**Background**
A rental firm hires out industrial robots by the month to fabrication shops, for handling, cutting and welding. Many of its customers are new to robots. Units get run into their end stops, moved by forklift and left in store between hires. The firm needs a long-reach six-axis robot arm that stands on the floor. A machine builder with its own milling and sheet-metal shops will make it.

**Goals**
- Carry 50 kg at a reach of 2,680 mm, from the first axis to the wrist centre. The load's centre may lie 250 mm beyond the tool face and 150 mm to the side.
- Work all round the base, with no blind sector.
- Turn at 110°/s or more on the three main axes and 170°/s or more on the wrist axes.
- Return to a point within ±0.1 mm.
- After a run into an end stop, need only small, cheap parts, changed on site without opening a gearbox.
- Keep its axis positions through 300 days in store without mains.

**Constraints**
- 300 arms a year, at a making cost of no more than €18,000 each without the control cabinet.
- No more than 850 kg, and liftable in one piece by crane or fork.
- Protection to IP54.
- The firm's floor plates have eight M20 anchors, at (±213, ±170) and (±170, ±213) mm from the first axis.
- Tools fit a face to ISO 9409-1-100-6-M8, and need two 10 mm air lines and 26 signal cores at the wrist.
- The cabinet supplies 400 V drives through heavy-duty connectors of sizes 24B and 10B.
- The shop has no boring mill, and only one milling table that takes work over a metre long.
- Press tools and moulds for small pieces are not in the budget.

---

**Holding 50 kg at the end of 2.7 m**

The reach sets the skeleton. I put the shoulder axis J2 290 mm ahead of J1, make the upper arm 1,190 mm, and set the forearm's axis 225 mm off J3 with 1,180 mm to the wrist. Stretched out, that gives 290 + 1,190 + √(225² + 1,180²) = 2,681 mm.

J2 has the worst load. The load's centre hangs up to 2.85 m from it, so 50 kg makes 1,400 N m. My weight estimates for the links add about 3,500, for 4,900 N m in all. A gas balancer would relieve J2, but it adds a cylinder, two bearings and a pressure check at every hire. Moving the J3 motor down to the shoulder with a parallel bar saves only 16 kg × 9.81 × 1.19 m = 187 N m, and the bar needs bearings too. With the cost limit I leave both out and buy a larger J2 drive.

The upper arm could sit in a fork, with a bearing each side. That needs bores in line through two cheeks, and we have no boring mill. So the arm is one-sided: it bolts to the output of the J2 reducer and carries the elbow on the same side. Both hub faces, pilots and pin holes are then cut from one side in one holding. At 1,455 mm long, the arm goes on the long table. The forearm returns to the plane of J1, only 70 mm beside the J2 reducer's flange, so the load tilts that bearing little.

A welded arm would cost fixture hours and stress relief 300 times a year, while a sand casting needs its pattern once. The upper arm is ductile iron, a tube 203 by 150 mm at its waist with walls of 14 to 15 mm. As a hollow ellipse its section modulus is about 300,000 mm³, so even J2's whole peak of 12,000 N m gives 40 MPa there, where common grades yield at 220 or more. Turret and elbow housing are also ductile iron. The base is grey iron, since weight does no harm there. The forearm and wrist castings are A356 aluminium: in iron the same walls would weigh 2.6 times as much, and J2 has no torque left for that.

**Six drives**

Every link runs on the main bearings inside its reducer. Cycloidal reducers suit the repeatability and the shocks. The continuous torques, with 80% efficiency (65% at J5), are:

- **J1** works only against inertia. At about 1,300 kg m² (estimated), its 7,500 N m peak reaches full speed in 0.4 s. The motor gives 28 × 135.9 × 0.8 = 3,040 N m continuously; the reducer is rated at 3,140.
- **J2** needs 4,900. The motor gives 48 × 141 × 0.8 = 5,400; the reducer is rated at 4,900.
- **J3** needs about 1,500. The motor gives 14.3 × 145 × 0.8 = 1,660; the reducer is rated at 1,570.
- **J4** needs 50 × 9.81 × 0.455 m = 223 for the load, with the wrist bent square. The motor gives 314, the reducer 490. At rest its bearing sees about 1,100 N m of tilting against 1,760 allowed.
- **J5** needs the same 223 and about 10 for the wrist itself. The motor gives 250, the reducer 265.
- **J6** needs 50 × 9.81 × 0.15 = 74. The motor gives 207, the reducer 167.

The wrist motors could all sit behind the elbow and drive through nested shafts, but those would fill the hollow forearm that the air and signal lines need. I put only J4's there. J5's lies in the forearm and drives a hollow strain wave reducer by a toothed belt; J6's rides in the wrist. Both are the same 1 kW motor.

**Fifteen leads through turning joints**

A motor on J1's centre line would force the cables round the outside, where a full turn drags them. So the J1 motor stands beside the axis, and a 25-tooth pinion drives a 79-tooth wheel on a hollow reducer. A tube with a 60 mm bore takes all fifteen leads. J4 is built likewise, with a 42 mm bore for seven leads; J5 passes five through 38 mm. Between turret and elbow, eleven leads lie in one 42 mm conduit, clamped where it crosses the hubs.

J5 twists its leads by 125° in about 0.2 m, some 600° a metre. Ordinary sheathed cable won't last at that, so couplers under the wrist cover change to loose robot cores, and the air tubes turn in rotary unions.

**Stops that are meant to be spent**

A fixed J1 stop would cost a sector of the circle. A peg under the turret instead pushes a swinging dog aside, and is caught about 1.4° past the half turn each way. The peg is unhardened C45, held by one cross screw, and can be drawn downwards with the turret in place.

J2 and J3 stop on mild steel cups, one screw each. A J2 cup has 302 mm² of wall and yields at 71 kN; the drive's peak brings 12,000 / 0.182 = 66 kN. For J3 it is 32 against 25 kN. In an overrun the cups are meant to crush and spare the castings.

**Making and building it**

All castings are sand-cast, then milled on their seats. Gears are hobbed from 16MnCr5 and case-hardened; a gear shop grinds the flanks. Brackets, plates and pointers are laser-cut, with at most one bend each, and lead clamps are cut from acetal sheet, so none of these needs a press tool or a mould. Motors, reducers, belt, seals and connectors are bought.

Assembly runs from the floor up: base, J1 reducer, turret, J1 and J2 drives, upper arm. The elbow is built on a bench and bolted on; ring, forearm, wrist, belt and covers follow. The reducer-mounted links are centred by a pilot, the forearm by two pins; a diamond pin sets each angle, so an exchanged link returns to its place. The belt is tensioned by sliding the J5 motor's plate in its slots.

**Against the brief**

- **50 kg at 2,680 mm:** the reach is met. Holding the load at full stretch takes all of J2's rating, with no margin, on estimated weights: to be tested, with a larger reducer or the balancer if they prove higher. The controller sets the acceleration by load and reach, so the arm starts gently there.
- **Load offset:** the torque is enough at J4 and J6; J3 has only about 5% in hand and J5 about 7%, on estimated weights and efficiencies, so both are to be tested; one that falls short needs a larger drive. How far load and acceleration tilt the reducers' bearings is still to be checked.
- **All round the base:** met, ±180°.
- **Speed:** met by gearing and motor limits, against 110 and 170°/s. J3 is the slowest main axis at 124°/s, J5 the slowest wrist axis at 190°/s. To lift the full load at full stretch at 110°/s, J2 needs 4,900 × 1.92 / 0.8 = 11.8 kW; whether its 7.5 kW motor gives that briefly isn't shown, and its torque curve has to be checked.
- **±0.1 mm:** to be tested.
- **Cheap crashes:** J1, J2 and J3 have parts to spend, still to be crash-tested. At full speed and stretch J1 brings ½ × 1,300 × 2.27² = 3,350 J; whether the peg, and likewise the cups, can take up such a blow has to be worked out first, and they must grow if not. J1's peg may take a slight set even from the drive's peak, and so may a cup at J2 or J3 where the arm's weight adds to it. J4's screwed steel stop meets a cast web, with nothing made to crush: to be tested, and given a cup if the web suffers. J5 and J6 have no hard stops and rely on the controller. At J5 the goal is missed: before release it needs a hard stop with a small, cheap part to spend. Still to be worked out are its place, with only 5 mm between the wrist's hub and the forearm's cheek, and the torque at which that part gives: above the drive's peak of 560 N m, but below what the reducer and the castings bear. J6 needs none, since no lead of the arm crosses it and it can turn on without harm; only the customer's own lines to the tool could wind up.
- **300 days in store:** met by calculation, with fresh cells. Four 2.4 Ah cells feed six encoders at 0.17 mA each for 9,400 h, or 392 days. The cells and their holders aren't drawn yet.
- **850 kg:** met, 728 kg.
- **Lifting:** missed until there are brackets for it. Eight M12 threads on the turret's four pads carry 0.9 kN each on average. The fork or sling brackets that screw on there must still be designed before release, and how the arm hangs is to be tested. They must hold all 728 kg on two opposite pads and stand wide enough that the folded arm can't tip, so the folded pose and its centre of mass have to be worked out first. A set goes out with each arm.
- **IP54:** gaskets, O-rings and lip seals are in place; to be tested.
- **Floor plate, connectors, air and signal lines:** met, with eight Ø22 holes at the given places, 24B and 10B sockets, two 10 mm lines and 26 cores.
- **Tool face:** met for the pilot, threads, dowel hole and rim. The flange is Ø150 where it carries the zero pointer, and a tool that centres on the outside wouldn't fit over that. So its front 11 mm are turned down to the standard's Ø125.
- **€18,000:** not costed; prices, and the long table's hours for 300 upper arms a year, must be worked out before release. The sand castings, the missing balancer, the laser-cut small parts and the shared wrist motor serve it.

Two weak spots remain: the conduit, which bends tighter than I like at the shoulder near the ends of J2's range, and the cores through J5. The conduit's bend radius at the shoulder must be checked, and its loop lengthened if too tight; the cores need a life test. Three things named above aren't in the model yet: it still lacks the battery cells with their holders, the lifting brackets and J5's hard stop.

design.py (build123d, millimetres) builds the pieces and their assembly, and ends with product, the parts list, where each made piece names the folder of its shop programs. Its other words: bodies: what moves as one, the first standing still; joins: how the copies of a body hold; joints: a tree, each at 0 in the pose drawn; stops: copies that meet at the end of a range; couples: gears, screws, belts and cables; followers: pushed along until they touch; cables: drawn only; order: each copy with the way it comes from, and how far; show: about six seconds of the product at work; stands: false if it is held, hung or bolted down; mounted: what a wall, door or bench holds; pushed: stays until it is moved on; yearly: how many are made in a year; spec: the ratings, loads, sizes and flows of such a product; drives: what moves each axis; tools: tool points with their payload; unit: two parts of one bought reducer or screw; tolerances: datums, sizes and fits that matter, by piece. Part 1 of 5:

FILE: design.py
"""Six-axis floor robot: 50 kg payload, 2,680 mm reach, one-sided upper arm and wrist."""

import functools
import math
from bisect import bisect
from itertools import accumulate
from typing import NamedTuple

from build123d import *


# ---------------------------------------------------------------- axes and pose
SHOULDER_X, SHOULDER_Z = 290, 630  # J2 from J1 and from the floor
UPPER_ARM = 1190  # J2 to J3
ELBOW_OFFSET = 225  # J3 to the forearm's axis
FOREARM = 1180  # along that axis to J5
WRIST = 180  # J5 to the tool face
LEAN, RISE, BEND = 17, 23.5, 90  # upper arm back from upright, forearm above level, wrist down from the forearm
HUB_Y = -125  # where the upper arm sits on the J2 and J3 carriers

# ---------------------------------------------------------------- shop sizes
STOCK = 3  # on cast faces that are machined
DRAFT = 1.5
LEAD = 0.8  # lead-in chamfer of seats
PLAY = 0.03  # off the diameter of a pilot
PRESS = 0.08  # on the diameter of a pressed tube
SQUEEZE = 0.8  # of an O-ring's cord
GASKET, GASKET_GAP = 1, 0.85  # free and clamped
PITCH = {3: 0.5, 4: 0.7, 5: 0.8, 6: 1, 8: 1.25, 10: 1.5, 12: 1.75, 16: 2}
CORE = {3: 2.5, 4: 3.3, 5: 4.2, 6: 5, 8: 6.8, 10: 8.5, 12: 10.2, 16: 14}
CLEAR = {3: 3.4, 4: 4.5, 5: 5.5, 6: 6.6, 8: 9, 10: 11, 12: 13.5, 16: 17.5, 20: 22}
HEAD = {3: (5.5, 2.5), 4: (7, 3), 5: (8.5, 4), 6: (10, 5), 8: (13, 6), 10: (16, 8), 12: (18, 10), 16: (24, 14)}  # ISO 4762: across, key
UP = (Align.CENTER, Align.CENTER, Align.MIN)
X, Y, Z = Vector(1, 0, 0), Vector(0, 1, 0), Vector(0, 0, 1)


def pilot(d):
    """Radius of a ground h7 pilot that slides into an H7 seat of this diameter."""
    return (d - PLAY) / 2


# ---------------------------------------------------------------- sketches and patterns
def polar(radius, *angles):
    return [(radius * math.cos(math.radians(a)), radius * math.sin(math.radians(a))) for a in angles]


def ring(radius, count, phase=0):
    return polar(radius, *(phase + 360 * k / count for k in range(count)))


def grid(xs, ys):
    return [(x, y) for x in xs for y in ys]


def pair(spacing):
    return [(-spacing / 2, 0), (spacing / 2, 0)]


def facing(origin, normal, x_dir=X):
    return Plane(origin, x_dir=x_dir, z_dir=normal)


def outline(*corners):
    """A face on XY through corners (x, y) or (x, y, radius)."""
    area = sum(a[0] * b[1] - a[1] * b[0] for a, b in zip(corners, corners[1:] + corners[:1]))
    face = Face(Wire.make_polygon([c[:2] for c in (corners if area > 0 else corners[::-1])]))
    for x, y, radius in (c for c in corners if len(c) == 3):
        face = face.fillet_2d(radius, [face.vertices().sort_by_distance((x, y, 0))[0]])
    return face


def oblong(length, width, radius, at=(0, 0)):
    return outline(*((at[0] + i * length / 2, at[1] + j * width / 2, radius) for i, j in ((-1, -1), (1, -1), (1, 1), (-1, 1))))


def disc(radius, at=(0, 0)):
    return Face(Wire.make_circle(radius, Plane((*at, 0))))


def sector(radii, angles):
    """Part of a ring, between two radii and two angles."""
    inner, outer = (polar(r, angles[0], sum(angles) / 2, angles[1]) for r in radii)
    return Face(Wire([Edge.make_three_point_arc(*outer), Edge.make_line(outer[2], inner[2]), Edge.make_three_point_arc(*inner[::-1]), Edge.make_line(inner[0], outer[0])]))


def rounded(face, radius):
    return face.fillet_2d(radius, face.vertices())


def belt_shape(r0, r1, span):
    """The outline round a circle r0 at the origin and a circle r1 at x = span."""
    turn = math.degrees(math.acos((r0 - r1) / span))
    (a, b), (c, d) = polar(r0, turn, -turn), [(span + x, y) for x, y in polar(r1, -turn, turn)]
    return Face(Wire([Edge.make_three_point_arc(a, (-r0, 0), b), Edge.make_line(b, c), Edge.make_three_point_arc(c, (span + r1, 0), d), Edge.make_line(d, a)]))


def profile(*corners):
    """A half section (radius, z) to revolve about Z."""
    return Plane.XZ * outline(*corners)


def turned(*corners, on=Plane.XY):
    return on * Solid.revolve(profile(*corners), 360, Axis.Z)


def sleeve(r0, r1, z0, z1, on=Plane.XY):
    return turned((r0, z0), (r1, z0), (r1, z1), (r0, z1), on=on)


def boss(face, on, height, edge=0, draft=DRAFT):
    """A face drawn up from a plane with draft, its top edge rounded."""
    solid = Solid.extrude_taper(face, (0, 0, height), draft) if draft else Solid.extrude(face, (0, 0, height))
    return on * (solid.fillet(edge, solid.faces().sort_by(Axis.Z)[-1].edges()) if edge else solid)


def slab(face, near, far, edge=0):
    """A side outline (x, z), drafted both ways from y = 0 to y = -near and y = far."""
    return boss(face, Plane.XZ, near, edge).fuse(boss(face, Plane.XZ, far, edge).mirror(Plane.XZ))


# ---------------------------------------------------------------- machined features
class Flat(NamedTuple):
    """A machined face: inside size (a diameter, or length, width and corner radius) all is cut away from height down to the plane. core is open as cast; root is the radius round the floor."""

    on: Plane
    size: float | tuple
    height: float = STOCK + 1
    core: float = 0
    root: float = 0

    def cutters(self):
        shape = oblong(*self.size) if isinstance(self.size, tuple) else disc(self.size / 2)
        return [boss(shape, facing(self.on.offset(self.height).origin, -self.on.z_dir, self.on.x_dir), self.height, self.root, 0)]


class Bore(NamedTuple):
    """A round seat sunk into the plane; one that fits is H7 and has a lead-in."""

    on: Plane
    d: float
    depth: float
    core: float = 0
    fit: bool = True

    def cutters(self):
        r = self.d / 2
        return [turned((0, -self.depth), (r, -self.depth), *([(r, -LEAD), (r + LEAD, 0)] if self.fit else [(r, 0)]), (0, 0), on=self.on)]


class Holes(NamedTuple):
    """Holes into the plane: "through", "blind", "tap" (d is the thread) or "ream"; sink is a counterbore (diameter, depth), cone the diameter of a countersink; the drill goes runout past the reamer."""

    on: Plane
    spots: list
    d: float
    depth: float
    kind: str = "through"
    sink: tuple = ()
    fine: float = 0
    runout: float = 1.5
    cone: float = 0

    @property
    def pitch(self):
        return self.fine or PITCH[self.d]

    @property
    def drill(self):
        """Diameter and full depth of the drilled hole."""
        if self.kind == "tap":
            return self.d - self.fine if self.fine else CORE[self.d], self.depth + 2 * self.pitch
        return (self.d - 0.2, self.depth + self.runout) if self.kind == "ream" else (self.d, self.depth)

    def cutters(self):
        r, (core, deep) = self.d / 2, self.drill
        mouth = [(self.sink[0] / 2, 0), (self.sink[0] / 2, -self.sink[1]), (r, -self.sink[1])] if self.sink else [(self.cone / 2, 0), (r, r - self.cone / 2)] if self.cone else [(r, 0)]
        end = [(0, -self.depth)] if self.kind == "through" else [(core / 2, -self.depth), (core / 2, -deep), (0, -deep - 0.3 * core)]
        hole = turned((0, 0), *mouth, (r, -self.depth), *dict.fromkeys(end))
        return [self.on * (Pos(spot) * hole) for spot in self.spots]


def machine(features):
    """Cuts the faces and seats, then all holes, from the part being built."""
    for feature in features.values():
        if not isinstance(feature, Holes):
            add(feature.cutters(), mode=Mode.SUBTRACT)
    if holes := [cutter for feature in features.values() if isinstance(feature, Holes) for cutter in feature.cutters()]:
        add(holes, mode=Mode.SUBTRACT)


# ---------------------------------------------------------------- lofted bodies
def section(x, y0, y1, z0, z1, n, mid, slope):
    """The outline across X at x: y0 to y1 wide at height mid, z0 to z1 high. n is 2 for an ellipse and 6 for nearly a square, above and below mid. Both halves lean in by slope."""
    y, half, edges = (y0 + y1) / 2, (y1 - y0) / 2, []
    for high, power in zip((z1 - mid, z0 - mid), n):
        lean = min(slope * abs(high), 0.6 * half)
        turns = [k * math.pi / 400 for k in range(401)]
        rise = [abs(math.sin(t)) ** (2 / power) if 0 < k < 400 else 0 for k, t in enumerate(turns)]
        fine = [Vector(x, y + (half - lean * r) * math.copysign(abs(math.cos(t)) ** (2 / power), math.cos(t)), mid + high * r) for t, r in zip(turns, rise)]
        run = [0, *accumulate((b - a).length for a, b in zip(fine, fine[1:]))]
        spots = [(bisect(run, s := run[-1] * k / 12) - 1, s) for k in range(1, 12)]
        points = [fine[0], *(fine[i] + (fine[i + 1] - fine[i]) * ((s - run[i]) / (run[i + 1] - run[i])) for i, s in spots), fine[-1]]
        ways = [Vector(0, -lean, way * high).normalized() * (run[-1] / 12) for way in (1, -1)]
        edges.append(Edge.make_spline(points, ways, parameters=list(range(13)), scale=False))
    return Wire(edges)


def barrel_end(row, depth):
    """Rows that close an end as a barrel about Z."""
    x, y0, y1, z0, z1, above, below, mid = row
    y, rows = (y0 + y1) / 2, []
    for f in (0.12, 0.2, 0.3, 0.4, 0.5, 0.6, 0.7, 0.8, 0.87, 0.93, 0.97, 0.99, 1):
        high = 1 - (1 - f) ** 4 * 1.3
        rows.append((x + depth * (1 - math.sqrt(1 - f * f)), y + (y0 - y) * f, y + (y1 - y) * f, mid + (z0 - mid) * high, mid + (z1 - mid) * high, above, below, mid))
    return rows


def even(rows):
    """Rows at even steps, on curves through the given ones that never overshoot."""
    steps = [math.hypot(b[0] - a[0], max(abs(v - u) for u, v in zip(a[1:5], b[1:5]))) for a, b in zip(rows, rows[1:])]
    rates = [[(v - u) / h for u, v in zip(a, b)] for a, b, h in zip(rows, rows[1:], steps)]
    slopes = [rates[0], *([2 * p * q / (p + q) if p * q > 0 else 0 for p, q in zip(a, b)] for a, b in zip(rates, rates[1:])), rates[-1]]
    out, count = [], min(max(round(sum(steps) / 35), 20), 48)
    for i in range(count):
        s, k = i * sum(steps) / (count - 1), 0
        while k < len(steps) - 1 and s > steps[k]:
            s, k = s - steps[k], k + 1
        t, h = s / steps[k], steps[k]
        out.append([(1 + 2 * t) * (1 - t) ** 2 * a + t * (1 - t) ** 2 * h * p + t * t * (3 - 2 * t) * b + t * t * (t - 1) * h * q for a, b, p, q in zip(rows[k], rows[k + 1], slopes[k], slopes[k + 1])])
    return out


def flowing(rows, mid=0, ends=None):
    """A smooth solid along X through rows (x, y0, y1, z0, z1, fullness above, fullness below), widest at z = mid; ends are the radii of barrels that close it."""
    rows = [(*row, mid) for row in rows]
    if ends:
        rows = barrel_end(rows[0], ends[0]) + rows[1:-1] + barrel_end(rows[-1], -ends[1])[::-1]
    rows = even(rows)
    near = [(rows[max(k - 1, 0)], rows[min(k + 1, len(rows) - 1)]) for k in range(len(rows))]
    steep = [min(math.hypot(1, max(abs(b[1] - a[1]), abs(b[2] - a[2])) / (b[0] - a[0])), 4) for a, b in near]
    return Solid.make_loft([section(*r[:5], r[5:7], r[7], math.tan(math.radians(DRAFT)) * s) for r, s in zip(rows, steep)])


# ---------------------------------------------------------------- servo motors, bought
class Motor(NamedTuple):
    """The flange sits on z = 0 and the shaft points to -z. A plug is (z, y, diameter, reach along x, way its cable leaves, length of its tail); one beyond the cap stands on its end face."""

    name: str
    frame: int
    pilot: float
    pcd: int
    screw: int
    screw_length: int
    shaft: int
    shaft_length: int
    key: tuple
    end_tap: int
    length: int
    cap: tuple
    kg: float
    plugs: tuple
    panel: tuple = ()  # a raised cover on the +y side: x and z of its middle, width and length
    rim: int = 0  # how far the foot of the cap stands out

    @property
    def flange(self):
        return round(self.frame / 10)

    @property
    def spots(self):
        return ring(self.pcd / 2, 4, 45)

    @property
    def key_at(self):
        """DIN 6885: the key's underside on the floor of the shaft's keyway."""
        return facing((self.shaft / 2 - KEY_SUNK[self.key[0]], 0, 4 + self.key[2] / 2 - self.shaft_length), X, Z)

    def room(self, part):
        """Outer radius and both ends of a part inside the housing."""
        return {"front bearing": (0.9 * self.shaft + 3, 0.04 * self.length, 0.12 * self.length), "stator": (0.38 * self.frame, 0.14 * self.length, 0.66 * self.length),
                "rear bearing": (0.9 * self.shaft + 3, 0.68 * self.length, 0.76 * self.length), "brake": (0.36 * self.frame, 0.78 * self.length, 0.97 * self.length)}[part]


KEY_SUNK, KEY_RISE = {6: 3.5, 8: 4, 10: 5}, {6: 2.8, 8: 3.3, 10: 3.3}  # DIN 6885 keyway depths in shaft and hub
MOTOR_PILOT, MOTOR_SHOULDER, MOTOR_CORD = 3, 4, 2  # pilot and shaft shoulder below the flange; O-ring under the pilot
END_PLUG = 40  # from a plug's top to its root inside the cap
MOTOR_180 = Motor("AC servo motor 180 flange, 400 V, 7.5 kW, 48 N m, 26 A, 3000 rpm top, with 24 V brake, absolute encoder, thermal protector, shaft seal and plugs", 180, 114.3, 200, 12, 35, 35, 70, (10, 8, 50), 12, 310, (110, 34), 35,
                  ((240, 0, 40, 150, (0, 0, -1), 50), (327, 0, 20, 124, (0, -1, 0), 26)))
MOTOR_155 = Motor("AC servo motor 155 flange, 400 V, 4.4 kW, 28 N m, 16 A, 3000 rpm top, with 24 V brake, absolute encoder, thermal protector, shaft seal and plugs", 155, 130, 165, 10, 30, 32, 58, (10, 8, 32), 12, 285, (98, 31), 23,
                  ((226, 0, 34, 166, (0, 1, 0), 40), (302, 0, 20, 76, (0, 1, 0), 18)), (-10, 200, 56, 94), 7)
MOTOR_130 = Motor("AC servo motor 130 flange, 400 V, 3 kW, 14.3 N m, 8.5 A, 3000 rpm top, with 24 V brake, absolute encoder, thermal protector, shaft seal and plugs", 130, 110, 145, 8, 25, 24, 55, (8, 7, 40), 8, 245, (86, 28), 16,
                  ((196, 0, 28, 140, (0, 1, 0), 36), (260, 0, 20, 70, (0, 1, 0), 18)))
MOTOR_96 = Motor("AC servo motor 96 flange, 400 V, 1.5 kW, 4.8 N m, 4.5 A, 4500 rpm top, with 24 V brake, absolute encoder, thermal protector, shaft seal and plugs", 96, 80, 100, 6, 20, 19, 40, (6, 6, 25), 6, 147, (74, 25), 6.5,
                 ((120, 0, 24, 110, (0, 0, 1), 30), (159, 0, 16, 62, (0, 1, 0), 26)))
MOTOR_80 = Motor("AC servo motor 80 flange, 400 V, 1 kW, 3.2 N m, 3 A, 5000 rpm top, with 24 V brake, absolute encoder, thermal protector, shaft seal and plugs", 80, 70, 90, 5, 16, 19, 35, (6, 6, 25), 6, 125, (64, 25), 4,
                 ((165, 20, 11, 4, (1, 0, 0), 10), (165, -20, 11, 4, (1, 0, 0), 10)))


@functools.cache
def make_motor_housing(m):
    side, corner = m.frame / 2, m.frame - m.pcd / math.sqrt(2)
    with BuildPart() as housing:
        extrude(oblong(m.frame, m.frame, 0.12 * m.frame), m.flange)
        with BuildSketch(Plane.XY.offset(m.flange)):  # ribbed body, its corners hollowed for the screwdriver
            add(outline(*[(i * a, j * b) for i, j, flip in ((1, 1, 1), (-1, 1, -1), (-1, -1, 1), (1, -1, -1)) for a, b in ((side, side - corner), (side - corner, side))[::flip]]))
            with Locations(m.spots):
                Circle(HEAD[m.screw][0] / 2 + 2, mode=Mode.SUBTRACT)
            with PolarLocations(side, 4), Locations((0, 0.2 * m.frame), (0, -0.2 * m.frame)):
                Rectangle(0.04 * m.frame, 0.05 * m.frame, mode=Mode.SUBTRACT)
        extrude(amount=m.length - m.flange)
        with BuildSketch(Plane.XY.offset(m.room("rear bearing")[1])):  # seam of the brake housing
            Rectangle(m.frame + 2, m.frame + 2)
            Rectangle(m.frame - 2, m.frame - 2, mode=Mode.SUBTRACT)
        extrude(amount=1.5, mode=Mode.SUBTRACT)
        if m.panel:
            x, z, wide, long = m.panel
            add(boss(oblong(wide, long, 2), facing((x, side - 4, z), Y), 5.5, draft=0))
        r = (m.pilot - PLAY) / 2
        revolve(profile((0, 0), (r, 0), (r, 0.3 - MOTOR_PILOT), (r - 0.3, -MOTOR_PILOT), (0, -MOTOR_PILOT)), Axis.Z)
        add([sleeve(0, *m.room(part)) for part in ("front bearing", "stator", "rear bearing", "brake")], mode=Mode.SUBTRACT)
        add(sleeve(0, m.shaft / 2 + 3.3, -MOTOR_PILOT, m.length), mode=Mode.SUBTRACT)
        machine({"flange": Holes(Plane.XY.offset(m.flange), m.spots, CLEAR[m.screw], m.flange)})
    return housing.part


@functools.cache
def make_motor_stator(m):
    r, z0, z1 = m.room("stator")
    bore, head = 0.25 * m.frame + 0.5, 0.07 * m.length
    with BuildPart() as stator:  # laminations with the end turns of the winding
        revolve(profile((bore + 2, z0), (r - 2, z0), (r - 2, z0 + head), (r, z0 + head), (r, z1 - head), (r - 2, z1 - head), (r - 2, z1), (bore + 2, z1), (bore + 2, z1 - head), (bore, z1 - head), (bore, z0 + head), (bore + 2, z0 + head)), Axis.Z)
    return stator.part


@functools.cache
def make_motor_rotor(m):
    end, journal, (_, z0, z1), (brake, b0, b1) = (m.shaft - PLAY) / 2, m.shaft / 2 + 3, m.room("stator"), m.room("brake")
    with BuildPart() as rotor:
        revolve(profile((0, -m.shaft_length), (end - LEAD, -m.shaft_length), (end, LEAD - m.shaft_length), (end, -MOTOR_SHOULDER), (journal, -MOTOR_SHOULDER), (journal, m.length - 1), (4, m.length - 1), (4, m.length + 9), (0, m.length + 9)), Axis.Z)
        add(sleeve(0, 0.25 * m.frame, z0 + 0.07 * m.length, z1 - 0.07 * m.length))  # magnets
        add(sleeve(0, brake - 5, b0 + 0.2, b0 + 5))  # brake disc
        add(sleeve(0, m.cap[0] / 4, m.length + 7, m.length + 9))  # code disc
        with BuildSketch(m.key_at):
            SlotOverall(m.key[2], m.key[0])
        extrude(amount=m.key[1], mode=Mode.SUBTRACT)
        add(sleeve(0, m.end_tap / 2, -m.shaft_length, 2.5 * m.end_tap - m.shaft_length), mode=Mode.SUBTRACT)
    return rotor.part


def ball_races(r0, r1, *spans):
    """Bearings between two radii, each a ring with its seal grooves."""
    a, b = (2 * r0 + r1) / 3, (r0 + 2 * r1) / 3
    return [turned((r0, z0), (a, z0), (a, z0 + 1), (b, z0 + 1), (b, z0), (r1, z0), (r1, z1), (b, z1), (b, z1 - 1), (a, z1 - 1), (a, z1), (r0, z1)) for z0, z1 in spans]


@functools.cache
def make_motor_bearings(m):
    with BuildPart() as bearings:
        add(ball_races(m.shaft / 2 + 3.03, m.room("front bearing")[0], m.room("front bearing")[1:], m.room("rear bearing")[1:]))
    return bearings.part


@functools.cache
def make_motor_brake(m):
    r, z0, z1 = m.room("brake")
    with BuildPart() as brake:  # coil and spring-loaded armature, round the rotor's disc
        revolve(profile((r - 4, z0), (r, z0), (r, z1), (m.shaft / 2 + 5, z1), (m.shaft / 2 + 5, z0 + 5.2), (r - 4, z0 + 5.2)), Axis.Z)
    return brake.part


@functools.cache
def make_motor_encoder(m):
    r, top = m.cap[0] / 2, m.length + m.cap[1]
    with BuildPart() as encoder:  # cap, with the read head over the code disc
        revolve(profile((r - 4, m.length), (r, m.length), (r, top, 3), (0, top), (0, m.length + 10), (r - 4, m.length + 10)), Axis.Z)
        if m.rim:
            add(sleeve(r, r + m.rim, m.length, m.length + 5))
    return encoder.part


@functools.cache
def make_motor_plugs(m):
    with BuildPart() as plugs:
        for z, y, d, reach, way, tail in m.plugs:
            root, long = (facing((reach - 0.7 * d, y, z + 0.7 * d - END_PLUG), Z), END_PLUG) if z > m.length + m.cap[1] else (facing((0, y, z), X, Y), reach)
            add(turned((0, 15), (0.42 * d, 15), (0.42 * d, long - 1.6 * d), (d / 2, long - 1.6 * d), (d / 2, long, 0.2 * d), (0, long), on=root))
            add(turned((0, 0), (0.4 * d, 0), (0.4 * d, tail, 0.1 * d), (0, tail), on=Plane((reach - 0.7 * d, y, z), z_dir=way)))
        add([sleeve(0, 0.385 * m.frame, 0, m.length), sleeve(0, m.cap[0] / 2, m.length, m.length + m.cap[1])], mode=Mode.SUBTRACT)
        add(make_motor_housing(m), mode=Mode.SUBTRACT)
    return plugs.part


BRAKE_PLUG, BRAKE_PLUG_AT = (22, 44, 12), facing((-10, MOTOR_96.frame / 2, 62), Y).location


def make_brake_plug():
    """The white plug and socket on the J4 motor's side, with its latch."""
    wide, long, high = BRAKE_PLUG
    with BuildPart() as plug:
        extrude(oblong(wide - 4, long, 1), high - 2)
        extrude(oblong(wide, long / 2, 1, (0, -4)), high)
        extrude(oblong(6, long / 2, 1, (0, 2)), high + 2)
    return plug.part


def plug_mouth(m, k):
    """Where the cable leaves plug k, and its way, in the motor's coordinates."""
    z, y, d, reach, way, tail = m.plugs[k]
    return Plane((reach - 0.7 * d, y, z), z_dir=way).offset(tail).location


@functools.cache
def make_key(width, height, length):
    with BuildPart() as key:  # DIN 6885 A
        with BuildSketch():
            SlotOverall(length, width)
        extrude(amount=height)
        chamfer(key.faces().sort_by(Axis.Z)[-1].edges(), 0.3)
    return key.part


# ---------------------------------------------------------------- cycloidal reducers, bought
class Reducer(NamedTuple):
    """The case's flange sits on z = 0, its spigot points to -z and the carrier's face lies at z = out_z. taps are (spots, thread, depth) in that face."""

    name: str
    ratio: int
    od: int
    flange: int
    spigot: int
    depth: int
    out_d: int
    out_z: int
    spots: list
    screw: int
    taps: tuple
    dowel: tuple
    sun: int  # diameter of the input gear
    kg: float
    hollow: int = 0  # bore of a hollow input
    o_ring: int = 0  # bore of the O-ring in the carrier's face
    port: tuple = ()  # grease port in that face
    spare: list = ()  # pin holes between the flange's screws

    def level(self, share):
        return round(share * (self.out_z + self.depth)) - self.depth

    @property
    def radii(self):
        """Bore of the case, bore of the main bearings, circle of the crankshafts."""
        bore = self.out_d / 2 + 0.4
        return bore, 0.88 * bore, (bore + self.sun / 2) / 2 - 0.5


def clusters(radius, phase, *angles):
    return polar(radius, *(phase + third + a for third in (0, 120, 240) for a in angles))


DOWEL_D, DOWEL_L = 8, 16
DIAMOND_HEAD, DIAMOND_LAND, DIAMOND_PRESS = 7.5, 1.8, 0.02  # of the dowels that clock a link, each shut in between two blind holes; a p6 shank in H7
CORD = 3  # O-rings of the reducers
PORT_RING = (10, 2)
J1 = Reducer("hollow two-stage cycloidal reducer 402 mm, 43 to 1, 3140 N m, ground pilots", 43, 402, 70, 340, 20, 290, 76, ring(189, 16, 11.25), 12,
             ((polar(128, 32, 44, 136, 148, 171, 189, 248, 261, 279, 292), 12, 24),), polar(128, 205)[0], 110, 74, hollow=76, o_ring=220)
J2 = Reducer("two-stage cycloidal reducer 325 mm, 141 to 1, 4900 N m, ground pilots", 141, 325, 30, 284, 60, 245, 55, ring(152, 16, 11.25), 12,
             ((clusters(112, 0, -32.5, -19.5, -6.5, 6.5, 19.5, 32.5), 10, 22), (clusters(88, 0, -10, 10), 16, 28)), polar(100, 60)[0], 28, 52, port=(-108, 0), spare=ring(152, 8, 22.5))
J3 = Reducer("two-stage cycloidal reducer 280 mm, 145 to 1, 1570 N m, ground pilots", 145, 280, 25, 240, 45, 204, 50, ring(130, 12, -5), 12,
             ((clusters(90, 60, -32, -20, 0, 20, 32), 10, 22), (clusters(69, 60, -11, 11), 16, 28)), polar(80, 120)[0], 24, 28, port=(88, 0), spare=polar(130, 100, 130, 280, 310))
J4 = Reducer("hollow two-stage cycloidal reducer 222 mm, 30 to 1, 490 N m, 1760 N m tilting, ground pilots", 30, 222, 22, 182, 20, 164, 50, ring(102, 8, 22.5), 8,
             ((ring(62, 9), 10, 18),), polar(62, 20)[0], 76, 13, hollow=54, o_ring=90)
J6 = Reducer("two-stage cycloidal reducer 145 mm, 81 to 1, 167 N m, ground pilots", 81, 145, 20, 116, 24, 100, 35, ring(66.5, 12, 15), 6,
             ((ring(22, 6, 30), 8, 14),), (38, 0), 16, 4.5)
SCALLOP, SCALLOP_BOSS = (18, 25), 22  # the J1 case is cut back between its screws
INPUT_GAP = 12  # from a motor shaft's end to its reducer


def make_reducer_case(g):
    bore, spigot, top = g.radii[0], pilot(g.spigot), g.out_z - 8
    rim = [(g.od / 2, g.flange - SCALLOP[1]), (g.od / 2 - SCALLOP[0], g.flange), (bore, g.flange)] if g is J1 else [(g.od / 2, g.flange - 1), (g.od / 2 - 1, g.flange), (bore + 9, g.flange), (bore + 9, top), (bore, top)]
    with BuildPart() as case:
        revolve(profile((bore, -g.depth), (spigot - 0.3, -g.depth), (spigot, 0.3 - g.depth), (spigot, 0), (g.od / 2 - 1, 0), (g.od / 2, 1), *rim), Axis.Z)
        add(sleeve(bore - 3, bore + 1, g.level(0.28), g.level(0.62)))  # ring of pins
        if g is J1:
            with BuildSketch(Plane.XY.offset(1)):
                with PolarLocations(g.od / 2 - SCALLOP[0] / 2, len(g.spots), 180 / len(g.spots)):
                    Rectangle(2 * SCALLOP[0], SCALLOP_BOSS)
                Circle(g.od / 2, mode=Mode.INTERSECT)
            extrude(amount=g.flange - 1)
        machine({"flange": Holes(Plane.XY.offset(g.flange), g.spots, CLEAR[g.screw], g.flange), "pin holes": Holes(Plane.XY.offset(g.flange), g.spare, 10, g.flange)})
    return case.part


def make_reducer_bearings(g):
    with BuildPart() as bearings:  # the two angular-contact bearings that carry the link
        add(ball_races(g.radii[1] + 0.03, g.radii[0], (g.level(0.14), g.level(0.28)), (g.level(0.62), g.level(0.74))))
    return bearings.part


def make_reducer_carrier(g):
    _, seat, cranks = g.radii
    out, room, middle = pilot(g.out_d), seat - g.sun / 2, g.sun / 2 + (0.03 if g.hollow else 2)
    with BuildPart() as carrier:
        revolve(profile((0, g.level(0.62)), (seat, g.level(0.62)), (seat, g.level(0.74) + 0.05), (out, g.level(0.74) + 0.05), (out, g.out_z - LEAD), (out - LEAD, g.out_z), (0, g.out_z)), Axis.Z)
        revolve(profile((0, g.level(0.14) - 1), (seat + 2, g.level(0.14) - 1), (seat + 2, g.level(0.14) - 0.05), (seat, g.level(0.14) - 0.05), (seat, g.level(0.28)), (0, g.level(0.28))), Axis.Z)
        with BuildSketch(Plane.XY.offset(g.level(0.28))):  # posts through the discs
            with PolarLocations(cranks, 3):
                Circle(0.26 * room)
        extrude(amount=g.level(0.62) - g.level(0.28))
        add([sleeve(0, 0.15 * room, -g.depth, g.level(0.68), Plane((*spot, 0))) for spot in ring(cranks, 3, 60)], mode=Mode.SUBTRACT)
        add(sleeve(0, middle, -g.depth, g.out_z if g.hollow else g.level(0.3)), mode=Mode.SUBTRACT)
        face = Plane.XY.offset(g.out_z)
        machine({**{d: Holes(face, spots, d, depth) for spots, d, depth in g.taps}, "dowel": Holes(face, [g.dowel], DOWEL_D, DOWEL_L / 2)})
        if g.o_ring:
            add(sleeve(g.o_ring / 2, g.o_ring / 2 + 4, -SQUEEZE * CORD, 0, face), mode=Mode.SUBTRACT)
        if g.port:
            machine({"port": Holes(face, [g.port], 6, g.out_z - g.level(0.6), sink=(PORT_RING[0] + 2 * PORT_RING[1], SQUEEZE * PORT_RING[1]))})
    return carrier.part


def make_reducer_stage(g):
    bore, seat, cranks = g.radii
    room = seat - g.sun / 2
    with BuildPart() as stage:  # two cycloid discs half a turn apart, on three crankshafts with their spur wheels
        for throw, z0, z1 in ((1, 0.3, 0.44), (-1, 0.46, 0.6)):
            with BuildSketch(Plane.XY.offset(g.level(z0))):
                with Locations((throw, 0)):
                    Circle(bore - 4.3)
                    Circle(g.sun / 2 + 4, mode=Mode.SUBTRACT)
                    with PolarLocations(cranks, 3):
                        Circle(0.26 * room + 2.5, mode=Mode.SUBTRACT)
            extrude(amount=g.level(z1) - g.level(z0))
        for spot in ring(cranks, 3, 60):
            add(sleeve(0, 0.15 * room, 1 - g.depth, g.level(0.68), Plane((*spot, 0))))
            add(sleeve(0, cranks - g.sun / 2 - 0.3, 1 - g.depth, g.level(0.11), Plane((*spot, 0))))
    return stage.part


def input_length(g, m):
    """From the motor's flange to the tip of the input gear."""
    return m.shaft_length + INPUT_GAP + g.level(0.11) + g.depth


def make_input_gear(g, m, seal):
    """In the motor's coordinates: keyed on its shaft, with a ground land for the lip seal."""
    tip, end, bore, hole = -input_length(g, m), 2 - m.shaft_length - INPUT_GAP, m.shaft / 2, m.end_tap / 2 + 0.25
    with BuildPart() as gear:
        revolve(profile((hole, tip), (g.sun / 2, tip), (g.sun / 2, end), (seal[0] / 2 - 1.5, end), (seal[0] / 2, end + 4), (seal[0] / 2, -MOTOR_SHOULDER), (bore + 0.5, -MOTOR_SHOULDER),
                        (bore, -MOTOR_SHOULDER - 0.5), (bore, -m.shaft_length - 1), (hole, -m.shaft_length - 1)), Axis.Z)
        with BuildSketch():
            Rectangle(bore + KEY_RISE[m.key[0]], m.key[0], align=(Align.MIN, Align.CENTER))
        extrude(amount=-m.shaft_length - 1, mode=Mode.SUBTRACT)
    return gear.part


def make_hollow_input(g, wheel, end):
    """The hollow sun gear; the centre wheel is screwed to its end at z = end."""
    low, high = sorted((end, 1 - g.depth if end > 0 else g.out_z - 3))
    r = (g.sun - PLAY) / 2
    with BuildPart() as sun:
        revolve(profile((g.hollow / 2, low), (r - 0.5, low), (r, low + 0.5), (r, high - 0.5), (r - 0.5, high), (g.hollow / 2, high)), Axis.Z)
        add(sleeve(r - 1, r + 2.5, g.level(0.28) + 0.1, g.level(0.62) - 0.1))  # collar between the carrier's halves
        machine({"wheel": Holes(facing((0, 0, end), Z * math.copysign(1, end)), wheel.spots, wheel.screw, 2.5 * wheel.screw)})
    return sun.part


# ---------------------------------------------------------------- J5: hollow strain wave reducer and its belt
WAVE_NAME, WAVE_RATIO = "hollow-shaft strain wave reducer 175 mm with crossed roller bearing, 100 to 1, 265 N m, ground pilots", 100
WAVE_OD, WAVE_FLANGE, WAVE_BODY, WAVE_DEPTH = 175, 14, 140, 40
WAVE_OUT_D, WAVE_OUT_Z, WAVE_IN_D, WAVE_IN_Z, WAVE_SHAFT, WAVE_BORE = 118, 30, 64, -48, 55, 46
WAVE_SPOTS, WAVE_OUT_SPOTS, WAVE_IN_SPOTS, WAVE_TAPS, WAVE_DOWEL = ring(79, 12, 15), ring(44, 12, 15), ring(27.5, 6), (15, 7.5), (44, 0)
BELT_PITCH, BELT_TEETH, BELT_WIDTH, BELT_BACK, BELT_LAND = 5, 134, 15, 1.2, 0.57  # HTD 5M
BELT_TOOTH = ((0.55, 2), (1.1, 1.6), (1.45, 0.95), (1.55, 0.35), (1.85, 0))  # half a tooth with its root fillet: along the belt, below the land
MOTOR_TEETH, WAVE_TEETH, PULLEY_FACE = 40, 48, 17
GROOVE_DEEP, GROOVE_R, GROOVE_FLANK, GROOVE_TIP = 2.2, 1.6, 6, 0.5  # ISO 13050 H5M: depth, root radius, flank angle, tip radius
MOTOR_PULLEY_R, WAVE_PULLEY_R = (teeth * BELT_PITCH / (2 * math.pi) for teeth in (MOTOR_TEETH, WAVE_TEETH))
BELT_FREE = (BELT_TEETH - (MOTOR_TEETH + WAVE_TEETH) / 2) * BELT_PITCH
BELT_SPAN = (BELT_FREE + math.sqrt(BELT_FREE**2 - 8 * (WAVE_PULLEY_R - MOTOR_PULLEY_R) ** 2)) / 4


def make_wave_housing():
    body, out = pilot(WAVE_BODY), WAVE_OUT_D / 2 + 0.05
    with BuildPart() as housing:  # circular spline and the outer ring of the crossed roller bearing
        revolve(profile((WAVE_SHAFT / 2 + 0.05, -WAVE_DEPTH), (body - LEAD, -WAVE_DEPTH), (body, LEAD - WAVE_DEPTH), (body, 0), (WAVE_OD / 2, 0), (WAVE_OD / 2, WAVE_FLANGE), (body, WAVE_FLANGE), (body, 24), (out, 24), (out, 2),
                        (52, 2), (52, -30), (WAVE_SHAFT / 2 + 0.05, -30)), Axis.Z)
        machine({"flange": Holes(Plane.XY.offset(WAVE_FLANGE), WAVE_SPOTS, CLEAR[6], WAVE_FLANGE)})
    return housing.part


def make_wave_output():
    out = pilot(WAVE_OUT_D)
    with BuildPart() as output:  # bearing ring with the flexspline's cup
        revolve(profile((WAVE_SHAFT / 2 + 0.05, 2.1), (50.5, 2.1), (50.5, -28), (51.7, -28), (51.7, 2.1), (out, 2.1), (out, WAVE_OUT_Z - 0.5), (out - 0.5, WAVE_OUT_Z), (WAVE_SHAFT / 2 + 0.05, WAVE_OUT_Z)), Axis.Z)
        machine({"taps": Holes(Plane.XY.offset(WAVE_OUT_Z), WAVE_OUT_SPOTS, 6, WAVE_TAPS[0]), "dowel": Holes(Plane.XY.offset(WAVE_OUT_Z), [WAVE_DOWEL], DOWEL_D, DOWEL_L / 2)})
    return output.part


def make_wave_input():
    r = (WAVE_IN_D - PLAY) / 2
    with BuildPart() as shaft:  # hollow shaft with the wave generator
        revolve(profile((WAVE_BORE / 2, WAVE_IN_Z), (r - 0.5, WAVE_IN_Z), (r, WAVE_IN_Z + 0.5), (r, -WAVE_DEPTH - 0.1), (WAVE_SHAFT / 2, -WAVE_DEPTH - 0.1), (WAVE_SHAFT / 2, -29.9), (34, -29.9), (34, -27), (50.2, -27), (50.2, -12),
                        (WAVE_SHAFT / 2, -12), (WAVE_SHAFT / 2, WAVE_OUT_Z - 2), (WAVE_BORE / 2, WAVE_OUT_Z - 2)), Axis.Z)
        machine({"taps": Holes(facing((0, 0, WAVE_IN_Z), -Z), WAVE_IN_SPOTS, 4, WAVE_TAPS[1])})
    return shaft.part


def on_belt(s, h):
    """The point s along the belt, clockwise from the top of the motor's pulley, and h outside the pitch line."""
    r0, r1 = MOTOR_PULLEY_R, WAVE_PULLEY_R
    a = math.asin((r0 - r1) / BELT_SPAN)
    run, wrap = BELT_SPAN * math.cos(a), r1 * (math.pi - 2 * a)
    if s < run:
        return (r0 + h) * math.sin(a) + s * math.cos(a), (r0 + h) * math.cos(a) - s * math.sin(a)
    if s < run + wrap:
        t = math.pi / 2 - a - (s - run) / r1
        return BELT_SPAN + (r1 + h) * math.cos(t), (r1 + h) * math.sin(t)
    if s < 2 * run + wrap:
        return BELT_SPAN + (r1 + h) * math.sin(a) - (s - run - wrap) * math.cos(a), -(r1 + h) * math.cos(a) - (s - run - wrap) * math.sin(a)
    t = a - math.pi / 2 - (s - 2 * run - wrap) / r0
    return (r0 + h) * math.cos(t), (r0 + h) * math.sin(t)


def make_belt():
    half = [(u, -BELT_LAND - depth) for u, depth in BELT_TOOTH]
    first = (BELT_SPAN + WAVE_PULLEY_R * math.pi / 2 + (WAVE_PULLEY_R - MOTOR_PULLEY_R) ** 2 / (2 * BELT_SPAN) + MOTOR_PULLEY_R * (WAVE_PULLEY_R - MOTOR_PULLEY_R) / BELT_SPAN) % BELT_PITCH
    teeth = [on_belt((first + k * BELT_PITCH + u) % (BELT_TEETH * BELT_PITCH), h) for k in range(BELT_TEETH) for u, h in [(-u, h) for u, h in half[::-1]] + half]
    with BuildPart() as belt:
        back = belt_shape(MOTOR_PULLEY_R + BELT_BACK, WAVE_PULLEY_R + BELT_BACK, BELT_SPAN)
        extrude(Face(back.outer_wire(), [Wire.make_polygon(teeth)]), BELT_WIDTH / 2, both=True)
    return belt.part


def groove_side(r):
    """One side of a groove on +x in a rim of radius r: where the root's arc, the flank and the tip's arc end."""
    along, out = (Vector(spot) for spot in polar(1, GROOVE_FLANK, GROOVE_FLANK + 90))
    root = X * (r - GROOVE_DEEP + GROOVE_R) + out * GROOVE_R
    centre = root + out * GROOVE_TIP
    flank = math.sqrt((r - GROOVE_TIP) ** 2 - centre.dot(out) ** 2) - centre.dot(along)
    return root, root + along * flank, (centre + along * flank).normalized() * r


def pulley_outline(teeth, radius):
    r, step = radius - BELT_LAND, 360 / teeth
    root, flank, tip = groove_side(r)
    low_root, low_flank, low_tip = (Vector(at.X, -at.Y) for at in (root, flank, tip))
    with BuildLine() as tooth:
        RadiusArc(low_tip, low_flank, -GROOVE_TIP)
        Line(low_flank, low_root)
        ThreePointArc(low_root, (r - GROOVE_DEEP, 0), root)
        Line(root, flank)
        RadiusArc(flank, tip, -GROOVE_TIP)
        RadiusArc(tip, low_tip.rotate(Axis.Z, step), -r)
    return Face(Wire([edge.rotate(Axis.Z, k * step) for k in range(teeth) for edge in tooth.edges()]))


def make_motor_pulley():
    """Bought with flanges; z = 0 is its outer end."""
    bore, length = MOTOR_80.shaft / 2, MOTOR_80.shaft_length + 1 - MOTOR_SHOULDER
    with BuildPart() as pulley:
        revolve(profile((0, 0), (35, 0), (35, 1.5), (20, 1.5), (20, 1.5 + PULLEY_FACE), (35, 1.5 + PULLEY_FACE), (35, 3 + PULLEY_FACE), (20, 3 + PULLEY_FACE), (20, length), (0, length)), Axis.Z)
        extrude(Pos(0, 0, 1.5) * pulley_outline(MOTOR_TEETH, MOTOR_PULLEY_R), PULLEY_FACE, dir=Z)
        Hole(bore)
        with BuildSketch():
            Rectangle(bore + KEY_RISE[6], 6, align=(Align.MIN, Align.CENTER))
        extrude(amount=length, mode=Mode.SUBTRACT)
    return pulley.part


# ---------------------------------------------------------------- small bought parts
SEAL_70, SEAL_50, SEAL_30 = (70, 90, 10), (50, 72, 8), (30, 47, 7)  # DIN 3760: shaft, bore, width
WASHER = {12: (13, 44, 8), 6: (6.4, 25, 4)}  # hardened; it spans the bore of a hub and clamps the hub against the motor shaft's shoulder
PLAIN_WASHER = {5: (5.3, 10, 1), 6: (6.4, 12, 1.6), 8: (8.4, 16, 1.6)}  # ISO 7089
J1_SHAFT_SCREW, HEX_HEAD = (12, 35), (18, 7.5)  # class 10.9, set with a thread locker; its head, across flats and high, clears the floor of the gear room
BONDED_SEAL = {12: (12.7, 18, 1.5), 8: (8.7, 14, 1), 6: (6.7, 11, 1)}  # under the screw of an input gear; steel ring and lip as one
PLUG_RING, EARTH_WASHER = (10.2, 14, 1), (6.4, 11, 0.7)  # DIN 7603; DIN 6798 without its teeth
LUG_RING, LUG_SLEEVE = (6.4, 12, 1), (6.7, 13, 26.5)  # crimp terminal: hole, across, thick; its sleeve: across, from, to
SPACER_L, SPACER_AF, SPACER_STUD, SPACER_TAP = 60, 8, 10, 12  # M5
BELT_GROMMET = (48, 56, 62, 2)  # bore, groove, across, and the sheet that it sits in
FITTING_THREAD, FITTING_INSIDE, FITTING_L, FITTING_NUT = 50, 16, 42, (60, 7)  # M50 x 1.5; its nut across flats, and thick
PIVOT_D, PIVOT_L = 12, 20  # ISO 7379 shoulder screw
CONDUIT, SADDLE_SPAN, SADDLE_T, SADDLE_GRIP = 42, 58, 1.5, 1  # NW 36 robot conduit of polyurethane; a saddle is lower than it by the grip
SOCKET_W, SOCKET_LEVERS, SOCKET_H, SOCKET_INSIDE = 43, 57, 28, 20  # heavy-duty housings to EN 175301-801: wide, over the levers, high, and the insert behind the flange
BULKHEAD_INSIDE = 16
USER_PLUG, USER_PLUG_NOSE = (12, 22), (8, 6)  # across and long; it goes into the back of a user socket
GUARD_DOWEL, SUNK_HEAD = (12, 32), 9  # ISO 2338; head of an M4 screw to ISO 10642
GROMMET_T, GROMMET_SKIRT, GROMMET_STRETCH = 4, 10, 1.5
LEADS = {"J1 power": 12, "J2 power": 14, "J3 power": 10, "J4 power": 8, "J5 power": 8, "J6 power": 8, "J1 signal": 7, "J2 signal": 7, "J3 signal": 7, "J4 signal": 6, "J5 signal": 6, "J6 signal": 6,
         "user": 8, "air 1": 10, "air 2": 10}  # diameters
J4_LEADS = dict(zip(("J5 signal", "J5 power", "J6 power", "air 1", "user", "air 2", "J6 signal"), [(0, 0), *ring(12, 6)]))  # places in the hollow axis
TRUNK_LEADS = dict(zip((*J4_LEADS, "J3 power", "J3 signal", "J4 power", "J4 signal"),
                       ((-4.5, -2.5), (-14.5, -2), (-11, 7), (-0.5, 7.5), (4.5, -2), (0, -11.5), (-9.5, -11), (14, -3), (10.5, -12), (11, 8), (3.5, 16))))  # places in the seal of a conduit fitting
TRUNK_Y = -8  # where they pass the J1 tube
J1_LEADS = {"J1 signal": (-20, 15), "J1 power": (-8, 20), "J2 power": (8, 20), "J2 signal": (21, 14), **{name: (x, y + TRUNK_Y) for name, (x, y) in TRUNK_LEADS.items()}}


class Coupler(NamedTuple):
    """A mated pair: its place in the row on the belt guard, and its sizes."""

    place: float
    body: float
    nut: float
    length: int


COUPLERS = {"J6 power": Coupler(45, 18, 21, 96), "air 1": Coupler(22.5, 17, 19, 64), "user": Coupler(0, 17, 19, 92), "air 2": Coupler(-22.5, 17, 19, 64), "J6 signal": Coupler(-45, 14, 15, 88)}
COUPLER_NUT_L, WAIST_AT, WAIST_L, WAIST_DEEP = 20, 19, 8.4, 1  # the fixed half lies in its clamp by a waist, so far from the middle


class Socket(NamedTuple):
    """Length of a heavy-duty housing's flange; the other lengths follow from it."""

    flange: int

    @property
    def spots(self):
        return grid((5 - self.flange / 2, self.flange / 2 - 5), (-16, 16))

    @property
    def cutout(self):
        return self.flange - 28, 35


class Bulkhead(NamedTuple):
    """A fitting with a fine thread of 1 mm pitch."""

    thread: int
    hexagon: int
    bore: int
    through: bool

    @property
    def seal(self):
        return self.thread, self.thread + 4, GASKET


SOCKET_24B, SOCKET_10B = Socket(140), Socket(93)
USER_SOCKET, AIR_UNION = Bulkhead(16, 19, 12, False), Bulkhead(20, 24, 10, True)


@functools.cache
def make_screw(d, length):
    across, key = HEAD[d]
    with BuildPart() as screw:  # ISO 4762
        revolve(profile((0, -length), (d / 2 - 0.4, -length), (d / 2, 0.4 - length), (d / 2, 0), (across / 2, 0), (across / 2, 0.9 * d), (across / 2 - 0.1 * d, d), (0, d)), Axis.Z)
        with BuildSketch(Plane.XY.offset(d)):
            RegularPolygon(key / 2, 6, major_radius=False)
        extrude(amount=-0.55 * d, mode=Mode.SUBTRACT)
    return screw.part


@functools.cache
def make_sunk_screw(d, length):
    with BuildPart() as screw:  # ISO 10642
        revolve(profile((0, -length), (d / 2 - 0.4, -length), (d / 2, 0.4 - length), (d / 2, (d - SUNK_HEAD) / 2), (SUNK_HEAD / 2, 0), (0, 0)), Axis.Z)
        with BuildSketch():
            RegularPolygon(1.25, 6, major_radius=False)
        extrude(amount=-0.45 * d, mode=Mode.SUBTRACT)
    return screw.part


def make_hex_screw(d, length):
    flats, height = HEX_HEAD
    with BuildPart() as screw:  # ISO 4017
        with BuildSketch():
            RegularPolygon(flats / 2, 6, major_radius=False)
        extrude(amount=height)
        revolve(profile((0, 0), (flats / 2, 0), (flats / 2 + 2, 1.2), (flats / 2 + 2, height - 1.2), (flats / 2, height), (0, height)), Axis.Z, mode=Mode.INTERSECT)
        revolve(profile((0, -length), (d / 2 - 0.6, -length), (d / 2, 0.6 - length), (d / 2, 0), (0, 0)), Axis.Z)
    return screw.part


def make_pivot_screw():
    r = (PIVOT_D - PLAY) / 2
    with BuildPart() as screw:
        revolve(profile((0, -16), (4.4, -16), (5, -15.4), (5, 0), (r, 0), (r, PIVOT_L), (9, PIVOT_L), (9, PIVOT_L + 8), (8, PIVOT_L + 9), (0, PIVOT_L + 9)), Axis.Z)
        with BuildSketch(Plane.XY.offset(PIVOT_L + 9)):
            RegularPolygon(3, 6, major_radius=False)
        extrude(amount=-5, mode=Mode.SUBTRACT)
    return screw.part


@functools.cache
def make_dowel(d=DOWEL_D, length=DOWEL_L):
    with BuildPart() as dowel:  # ISO 2338
        Cylinder(d / 2, length, align=UP)
        chamfer(dowel.edges().filter_by(GeomType.CIRCLE), d / 10)
    return dowel.part


@functools.cache
def make_diamond_dowel():
    """Its round shank is pressed in above z = 0. Its head slips into the mating piece on two lands along y, and is relieved along x, so that it clocks the link and doesn't centre it."""
    r, head, lead, shank = (DOWEL_D + DIAMOND_PRESS) / 2, pilot(DOWEL_D), DOWEL_D / 10, DOWEL_L - DIAMOND_HEAD
    with BuildPart() as dowel:
        revolve(profile((0, -DIAMOND_HEAD), (head - lead, -DIAMOND_HEAD), (head, lead - DIAMOND_HEAD), (head, 0), (r, 0), (r, shank - lead / 2), (r - lead / 2, shank), (0, shank)), Axis.Z)
        with BuildSketch():
            Circle(r + 1)
            add(outline(*((way * x, way * y) for way in (1, -1) for x, y in ((DIAMOND_LAND / 2 + r * math.tan(math.radians(30)), 0), (DIAMOND_LAND / 2, r), (-DIAMOND_LAND / 2, r)))), mode=Mode.SUBTRACT)
        extrude(amount=-DIAMOND_HEAD, mode=Mode.SUBTRACT)
    return dowel.part


@functools.cache
def make_washer(bore, across, thick):
    with BuildPart() as washer:
        Cylinder(across / 2, thick, align=UP)
        Hole(bore / 2)
    return washer.part


@functools.cache
def make_o_ring(bore, cord):
    with BuildPart() as o_ring:
        Torus((bore + cord) / 2, cord / 2)
    return o_ring.part


@functools.cache
def make_seal(shaft, bore, width):
    """Air side on z = 0, lip toward +z."""
    r, h = shaft / 2, (bore - shaft) / 2
    case = ((0.93, 0), (1, 0.1), (1, 0.9), (0.93, 1), (0.76, 1), (0.72, 0.28))
    lip = ((0.3, 0.28), (0.36, 0.8), (0.3, 0.95), (0.23, 0.95), (0, 0.72), (0.2, 0.28), (0.22, 0))
    with BuildPart() as seal:
        revolve(profile(*((r + a * h, b * width) for a, b in case), *((r + a * width, b * width) for a, b in lip)), Axis.Z)
    return seal.part


@functools.cache
def make_grease_plug():
    with BuildPart() as plug:  # DIN 908 M10 x 1
        revolve(profile((0, -8), (4.3, -8), (5, -7.3), (5, 0), (7, 0), (7, 2.5), (6.5, 3), (0, 3)), Axis.Z)
        with BuildSketch(Plane.XY.offset(3)):
            RegularPolygon(2.5, 6, major_radius=False)
        extrude(amount=-5, mode=Mode.SUBTRACT)
    return plug.part


@functools.cache
def make_saddle():
    """DIN 1597 strap: its feet lie on z = 0 and the conduit runs along y."""
    r, foot = CONDUIT / 2, SADDLE_SPAN / 2 + 7
    with BuildPart() as saddle:
        with BuildSketch(Plane.XZ):
            Rectangle(2 * foot, SADDLE_T, align=(Align.CENTER, Align.MIN))
            for grow, mode in ((SADDLE_T, Mode.ADD), (0, Mode.SUBTRACT)):
                Rectangle(2 * (r + grow), r - SADDLE_GRIP, align=(Align.CENTER, Align.MIN), mode=mode)
                with Locations((0, r - SADDLE_GRIP)):
                    add(disc(r + grow) & outline((-foot, 0), (foot, 0), (foot, foot), (-foot, foot)), mode=mode)
        extrude(amount=8, both=True)
        with Locations((0, 0, 8)):  # the slot that makes two bands of it
            Box(2 * foot, 6, CONDUIT, align=UP, mode=Mode.SUBTRACT)
        machine({"feet": Holes(Plane.XY.offset(SADDLE_T), pair(SADDLE_SPAN), CLEAR[6], SADDLE_T)})
    return saddle.part

def make_socket(size):
    """Bulkhead housing with its insert and side levers; it sits on z = 0."""
    length, (long, wide) = size.flange - 20, size.cutout
    with BuildPart() as socket:
        extrude(oblong(size.flange, SOCKET_W, 4), 4)
        extrude(oblong(length, SOCKET_W, 4), SOCKET_H - 6)
        extrude(oblong(long - 6, wide - 6, 2), SOCKET_H)
        extrude(oblong(long - 2, wide - 2, 2), -SOCKET_INSIDE)
        with BuildSketch(Plane.XY.offset(SOCKET_H)):
            with GridLocations(9, 9, long // 10, 3):
                Circle(1.8)
        extrude(amount=-8, mode=Mode.SUBTRACT)
        with BuildSketch(Plane.XZ):
            for way in (-1, 1):
                end = way * (length / 2 - 4)
                add(outline((end - way * 22, 7), (end, 7), (end, SOCKET_H + 2, 3), (end - way * 8, SOCKET_H + 2), (end - way * 22, 15)))
        levers = extrude(amount=SOCKET_LEVERS / 2, both=True, mode=Mode.PRIVATE)
        add(levers - Box(size.flange, SOCKET_W - 1, 4 * SOCKET_H, mode=Mode.PRIVATE))
        machine({"flange": Holes(Plane.XY.offset(4), size.spots, CLEAR[4], 4)})
    return socket.part


def make_socket_gasket(size):
    return plate(pierced(oblong(size.flange, SOCKET_W, 4), size.spots, CLEAR[4], oblong(*size.cutout, 2)), GASKET)


@functools.cache
def make_bulkhead(kind):
    """An air union or a round socket; its hexagon sits on z = 0."""
    r = kind.thread / 2
    with BuildPart() as bulkhead:
        with BuildSketch():
            RegularPolygon(kind.hexagon / 2, 6, major_radius=False)
        extrude(amount=5)
        revolve(profile((0, -BULKHEAD_INSIDE), (r - 1, -BULKHEAD_INSIDE), (r, 1 - BULKHEAD_INSIDE), (r, 14), (r - 1, 15), (r - 1, 18), (0, 18)), Axis.Z)
        add(sleeve(0, kind.bore / 2, -BULKHEAD_INSIDE if kind.through else 6, 18), mode=Mode.SUBTRACT)
        if not kind.through:
            add(sleeve(0, USER_PLUG_NOSE[0] / 2, -BULKHEAD_INSIDE, USER_PLUG_NOSE[1] - BULKHEAD_INSIDE), mode=Mode.SUBTRACT)
    return bulkhead.part


@functools.cache
def make_user_plug():
    """Its shoulder sits on z = 0 and its nose points to -z."""
    (d, length), (nose, deep) = USER_PLUG, USER_PLUG_NOSE
    with BuildPart() as plug:
        revolve(profile((0, -deep), (nose / 2 - 0.5, -deep), (nose / 2, 0.5 - deep), (nose / 2, 0), (d / 2, 0), (d / 2, length - 6), (d / 2 - 1, length), (0, length)), Axis.Z)
    return plug.part


@functools.cache
def make_conduit_fitting():
    """It seals and holds the conduit's end, and its insert each lead; its hexagon sits on z = 0."""
    r = FITTING_THREAD / 2
    with BuildPart() as fitting:
        with BuildSketch():
            RegularPolygon(r + 2.5, 6, major_radius=False)
        extrude(amount=8)
        revolve(profile((0, -FITTING_INSIDE), (r - 1, -FITTING_INSIDE), (r, 1 - FITTING_INSIDE), (r, 8), (r + 2, 8), (r + 2, FITTING_L, 2), (CONDUIT / 2, FITTING_L), (CONDUIT / 2, 8), (0, 8)), Axis.Z)
        extrude([disc(LEADS[name] / 2, spot) for name, spot in TRUNK_LEADS.items()], FITTING_INSIDE, both=True, mode=Mode.SUBTRACT)
    return fitting.part


def make_conduit_nut():
    with BuildPart() as nut:
        with BuildSketch():
            RegularPolygon(FITTING_NUT[0] / 2, 6, major_radius=False)
            Circle(FITTING_THREAD / 2, mode=Mode.SUBTRACT)
        extrude(amount=FITTING_NUT[1])
    return nut.part


@functools.cache
def make_spacer():
    with BuildPart() as spacer:
        with BuildSketch():
            RegularPolygon(SPACER_AF / 2, 6, major_radius=False)
        extrude(amount=SPACER_L)
        revolve(profile((0, -SPACER_STUD), (2.1, -SPACER_STUD), (2.5, 0.4 - SPACER_STUD), (2.5, 0), (0, 0)), Axis.Z)
        with Locations((0, 0, SPACER_L)):
            Hole(2.5, SPACER_TAP)
    return spacer.part


def make_belt_grommet():
    (bore, groove, rim), t = (d / 2 for d in BELT_GROMMET[:3]), BELT_GROMMET[3]
    with BuildPart() as grommet:
        revolve(profile((bore, -2.5, 2), (rim, -2.5, 1), (rim, 0), (groove, 0), (groove, t), (rim, t), (rim, t + 2.5, 1), (bore, t + 2.5, 2)), Axis.Z)
    return grommet.part


def make_grommet(collar, leads):
    """A rubber cap that rests on a cable tube's end at z = 0; it seals round each lead, and a clamp beyond it holds them."""
    r = (collar - GROMMET_STRETCH) / 2
    with BuildPart() as grommet:
        revolve(profile((0, 0), (r, 0), (r, 1 - GROMMET_SKIRT), (r + 1, -GROMMET_SKIRT), (r + 3, -GROMMET_SKIRT), (r + 3, GROMMET_T, 2), (0, GROMMET_T)), Axis.Z)
        extrude([disc(LEADS[name] / 2, spot) for name, spot in leads.items()], GROMMET_T, mode=Mode.SUBTRACT)
    return grommet.part


@functools.cache
def make_standoff():
    with BuildPart() as standoff:  # blind; its hexagon, which is pressed flush into the plate, lies on it
        with BuildSketch():
            RegularPolygon(STANDOFF_HEAD[0] / 2, 6, major_radius=False)
        extrude(amount=STANDOFF_HEAD[1])
        r, groove = STANDOFF_D / 2, STANDOFF_HEAD[1] + 0.35  # the plate's metal flows into the groove
        revolve(profile((0, 0), (r - 0.2, 0), (r - 0.2, groove), (r, groove), (r, STANDOFF_L - 0.2), (r - 0.2, STANDOFF_L), (0, STANDOFF_L)), Axis.Z)
        with Locations((0, 0, STANDOFF_L)):
            Hole(1.5, STANDOFF_TAP)
    return standoff.part


def make_earth_lug():
    (hole, across, thick), (d, near, far) = LUG_RING, LUG_SLEEVE
    with BuildPart() as lug:
        with BuildSketch():
            Circle(across / 2)
            Rectangle(near + 1, d / 2, align=(Align.MIN, Align.CENTER))
            Circle(hole / 2, mode=Mode.SUBTRACT)
        extrude(amount=thick)
        add(turned((0, near), (d / 2, near), (d / 2, far, 0.5), (0, far), on=facing((0, 0, d / 2 - 0.5), X, Y)))
    return lug.part


@functools.cache
def make_coupler(name):
    """Two halves with the coupling nut, or the swivel of an air union, between them; a lead ends in each."""
    (_, body, nut, length), lead = COUPLERS[name], LEADS[name] / 2
    end, middle = length / 2, COUPLER_NUT_L / 2
    half = [(nut / 2, middle - 0.5), (body / 2, middle), (body / 2, end - 5), (lead + 2, end - 3), (lead + 2, end), (lead, end)]
    with BuildPart() as coupler:
        revolve(profile(*half, *((x, -z) for x, z in half[::-1])), Axis.Z)
        add(sleeve(body / 2 - WAIST_DEEP, body, -WAIST_AT - WAIST_L / 2, WAIST_L / 2 - WAIST_AT), mode=Mode.SUBTRACT)
    return coupler.part


# ---------------------------------------------------------------- spur stages of the hollow axes; a gear shop grinds their flanks after hardening
class Gear(NamedTuple):
    module: float
    teeth: int
    width: int
    spots: list = ()
    screw: int = 0

    @property
    def tip(self):
        return self.module * (self.teeth / 2 + 1)


PRESSURE_ANGLE, BACKLASH, WHEEL_PILOT = 20, 0.1, 4
J1_PINION, J1_WHEEL = Gear(2.5, 25, 30), Gear(2.5, 79, 26, ring(46.5, 6), 6)
J4_PINION, J4_WHEEL = Gear(1.5, 29, 20), Gear(1.5, 79, 18, ring(32.5, 6), 5)
J1_CENTRES, J4_CENTRES = (a.module * (a.teeth + b.teeth) / 2 for a, b in ((J1_PINION, J1_WHEEL), (J4_PINION, J4_WHEEL)))


def gear_outline(g):
    """Involute teeth, one centred on +x."""
    pitch, angle = g.module * g.teeth / 2, math.radians(PRESSURE_ANGLE)
    base, root = pitch * math.cos(angle), pitch - 1.25 * g.module

    def half(r):
        roll = math.acos(min(base / r, 1))
        return math.degrees((math.pi * g.module / 2 - BACKLASH) / (2 * pitch) + math.tan(angle) - angle - math.tan(roll) + roll)

    start, edges, step = max(base, root), [], 360 / g.teeth
    radii = (start, (start + g.tip) / 2, g.tip)
    for turn in (k * step for k in range(g.teeth)):
        rising, falling = ([polar(r, turn + way * half(r))[0] for r in radii] for way in (-1, 1))
        gap = polar(root, turn + half(start), turn + step / 2, turn + step - half(start))
        edges += [Edge.make_three_point_arc(*rising), Edge.make_three_point_arc(rising[-1], polar(g.tip, turn)[0], falling[-1]), Edge.make_three_point_arc(*falling[::-1]), Edge.make_three_point_arc(*gap)]
        if start > root:
            edges += [Edge.make_line(polar(root, turn - half(start))[0], rising[0]), Edge.make_line(falling[0], gap[0])]
    return Face(Wire(edges))


def pinion_profile(g, m):
    bore, hub, length = m.shaft / 2, round(0.78 * m.shaft), m.shaft_length + 1 - MOTOR_SHOULDER
    return [(bore, 0.5), (bore + 0.5, 0), (g.tip - 0.5, 0), (g.tip, 0.5), (g.tip, g.width), (hub, g.width), (hub, length - 0.5), (hub - 0.5, length), (bore + 0.5, length), (bore, length - 0.5)]


def wheel_profile(g, reducer):
    bore, seat = reducer.hollow / 2, reducer.sun / 2
    return [(bore, WHEEL_PILOT), (seat, WHEEL_PILOT), (seat, LEAD), (seat + LEAD, 0), (g.tip - 0.5, 0), (g.tip, 0.5), (g.tip, g.width - 0.5), (g.tip - 0.5, g.width), (bore + LEAD, g.width), (bore, g.width - LEAD)]


def wheel_features(g):
    return {"screw holes": Holes(Plane.XY.offset(g.width), g.spots, CLEAR[g.screw], g.width - WHEEL_PILOT)}


def pinion(g, m):
    with BuildPart() as gear:
        revolve(profile(*pinion_profile(g, m)), Axis.Z)
        extrude(gear_outline(g), m.shaft_length, dir=Z, mode=Mode.INTERSECT)
        with BuildSketch():  # DIN 6885 keyway
            Rectangle(m.shaft / 2 + KEY_RISE[m.key[0]], m.key[0], align=(Align.MIN, Align.CENTER))
        extrude(amount=m.shaft_length, mode=Mode.SUBTRACT)
    return gear.part


def wheel(g, reducer):
    with BuildPart() as gear:
        revolve(profile(*wheel_profile(g, reducer)), Axis.Z)
        extrude(gear_outline(g), g.width, dir=Z, mode=Mode.INTERSECT)
        machine(wheel_features(g))
    return gear.part


def make_j1_pinion():
    return pinion(J1_PINION, MOTOR_155)


def make_j4_pinion():
    return pinion(J4_PINION, MOTOR_96)


def make_j1_centre_gear():
    return wheel(J1_WHEEL, J1)


def make_j4_centre_gear():
    return wheel(J4_WHEEL, J4)


# ---------------------------------------------------------------- seats that several links share
def case_seat(name, g, on, core, deep=2):
    """Bore for a reducer's case, and threads so many diameters deep; an O-ring lies in the corner under its spigot."""
    return {f"{name} spigot bore": Bore(on, g.spigot, g.depth + SQUEEZE * CORD, core), f"{name} case threads": Holes(on, g.spots, g.screw, deep * g.screw, "tap")}
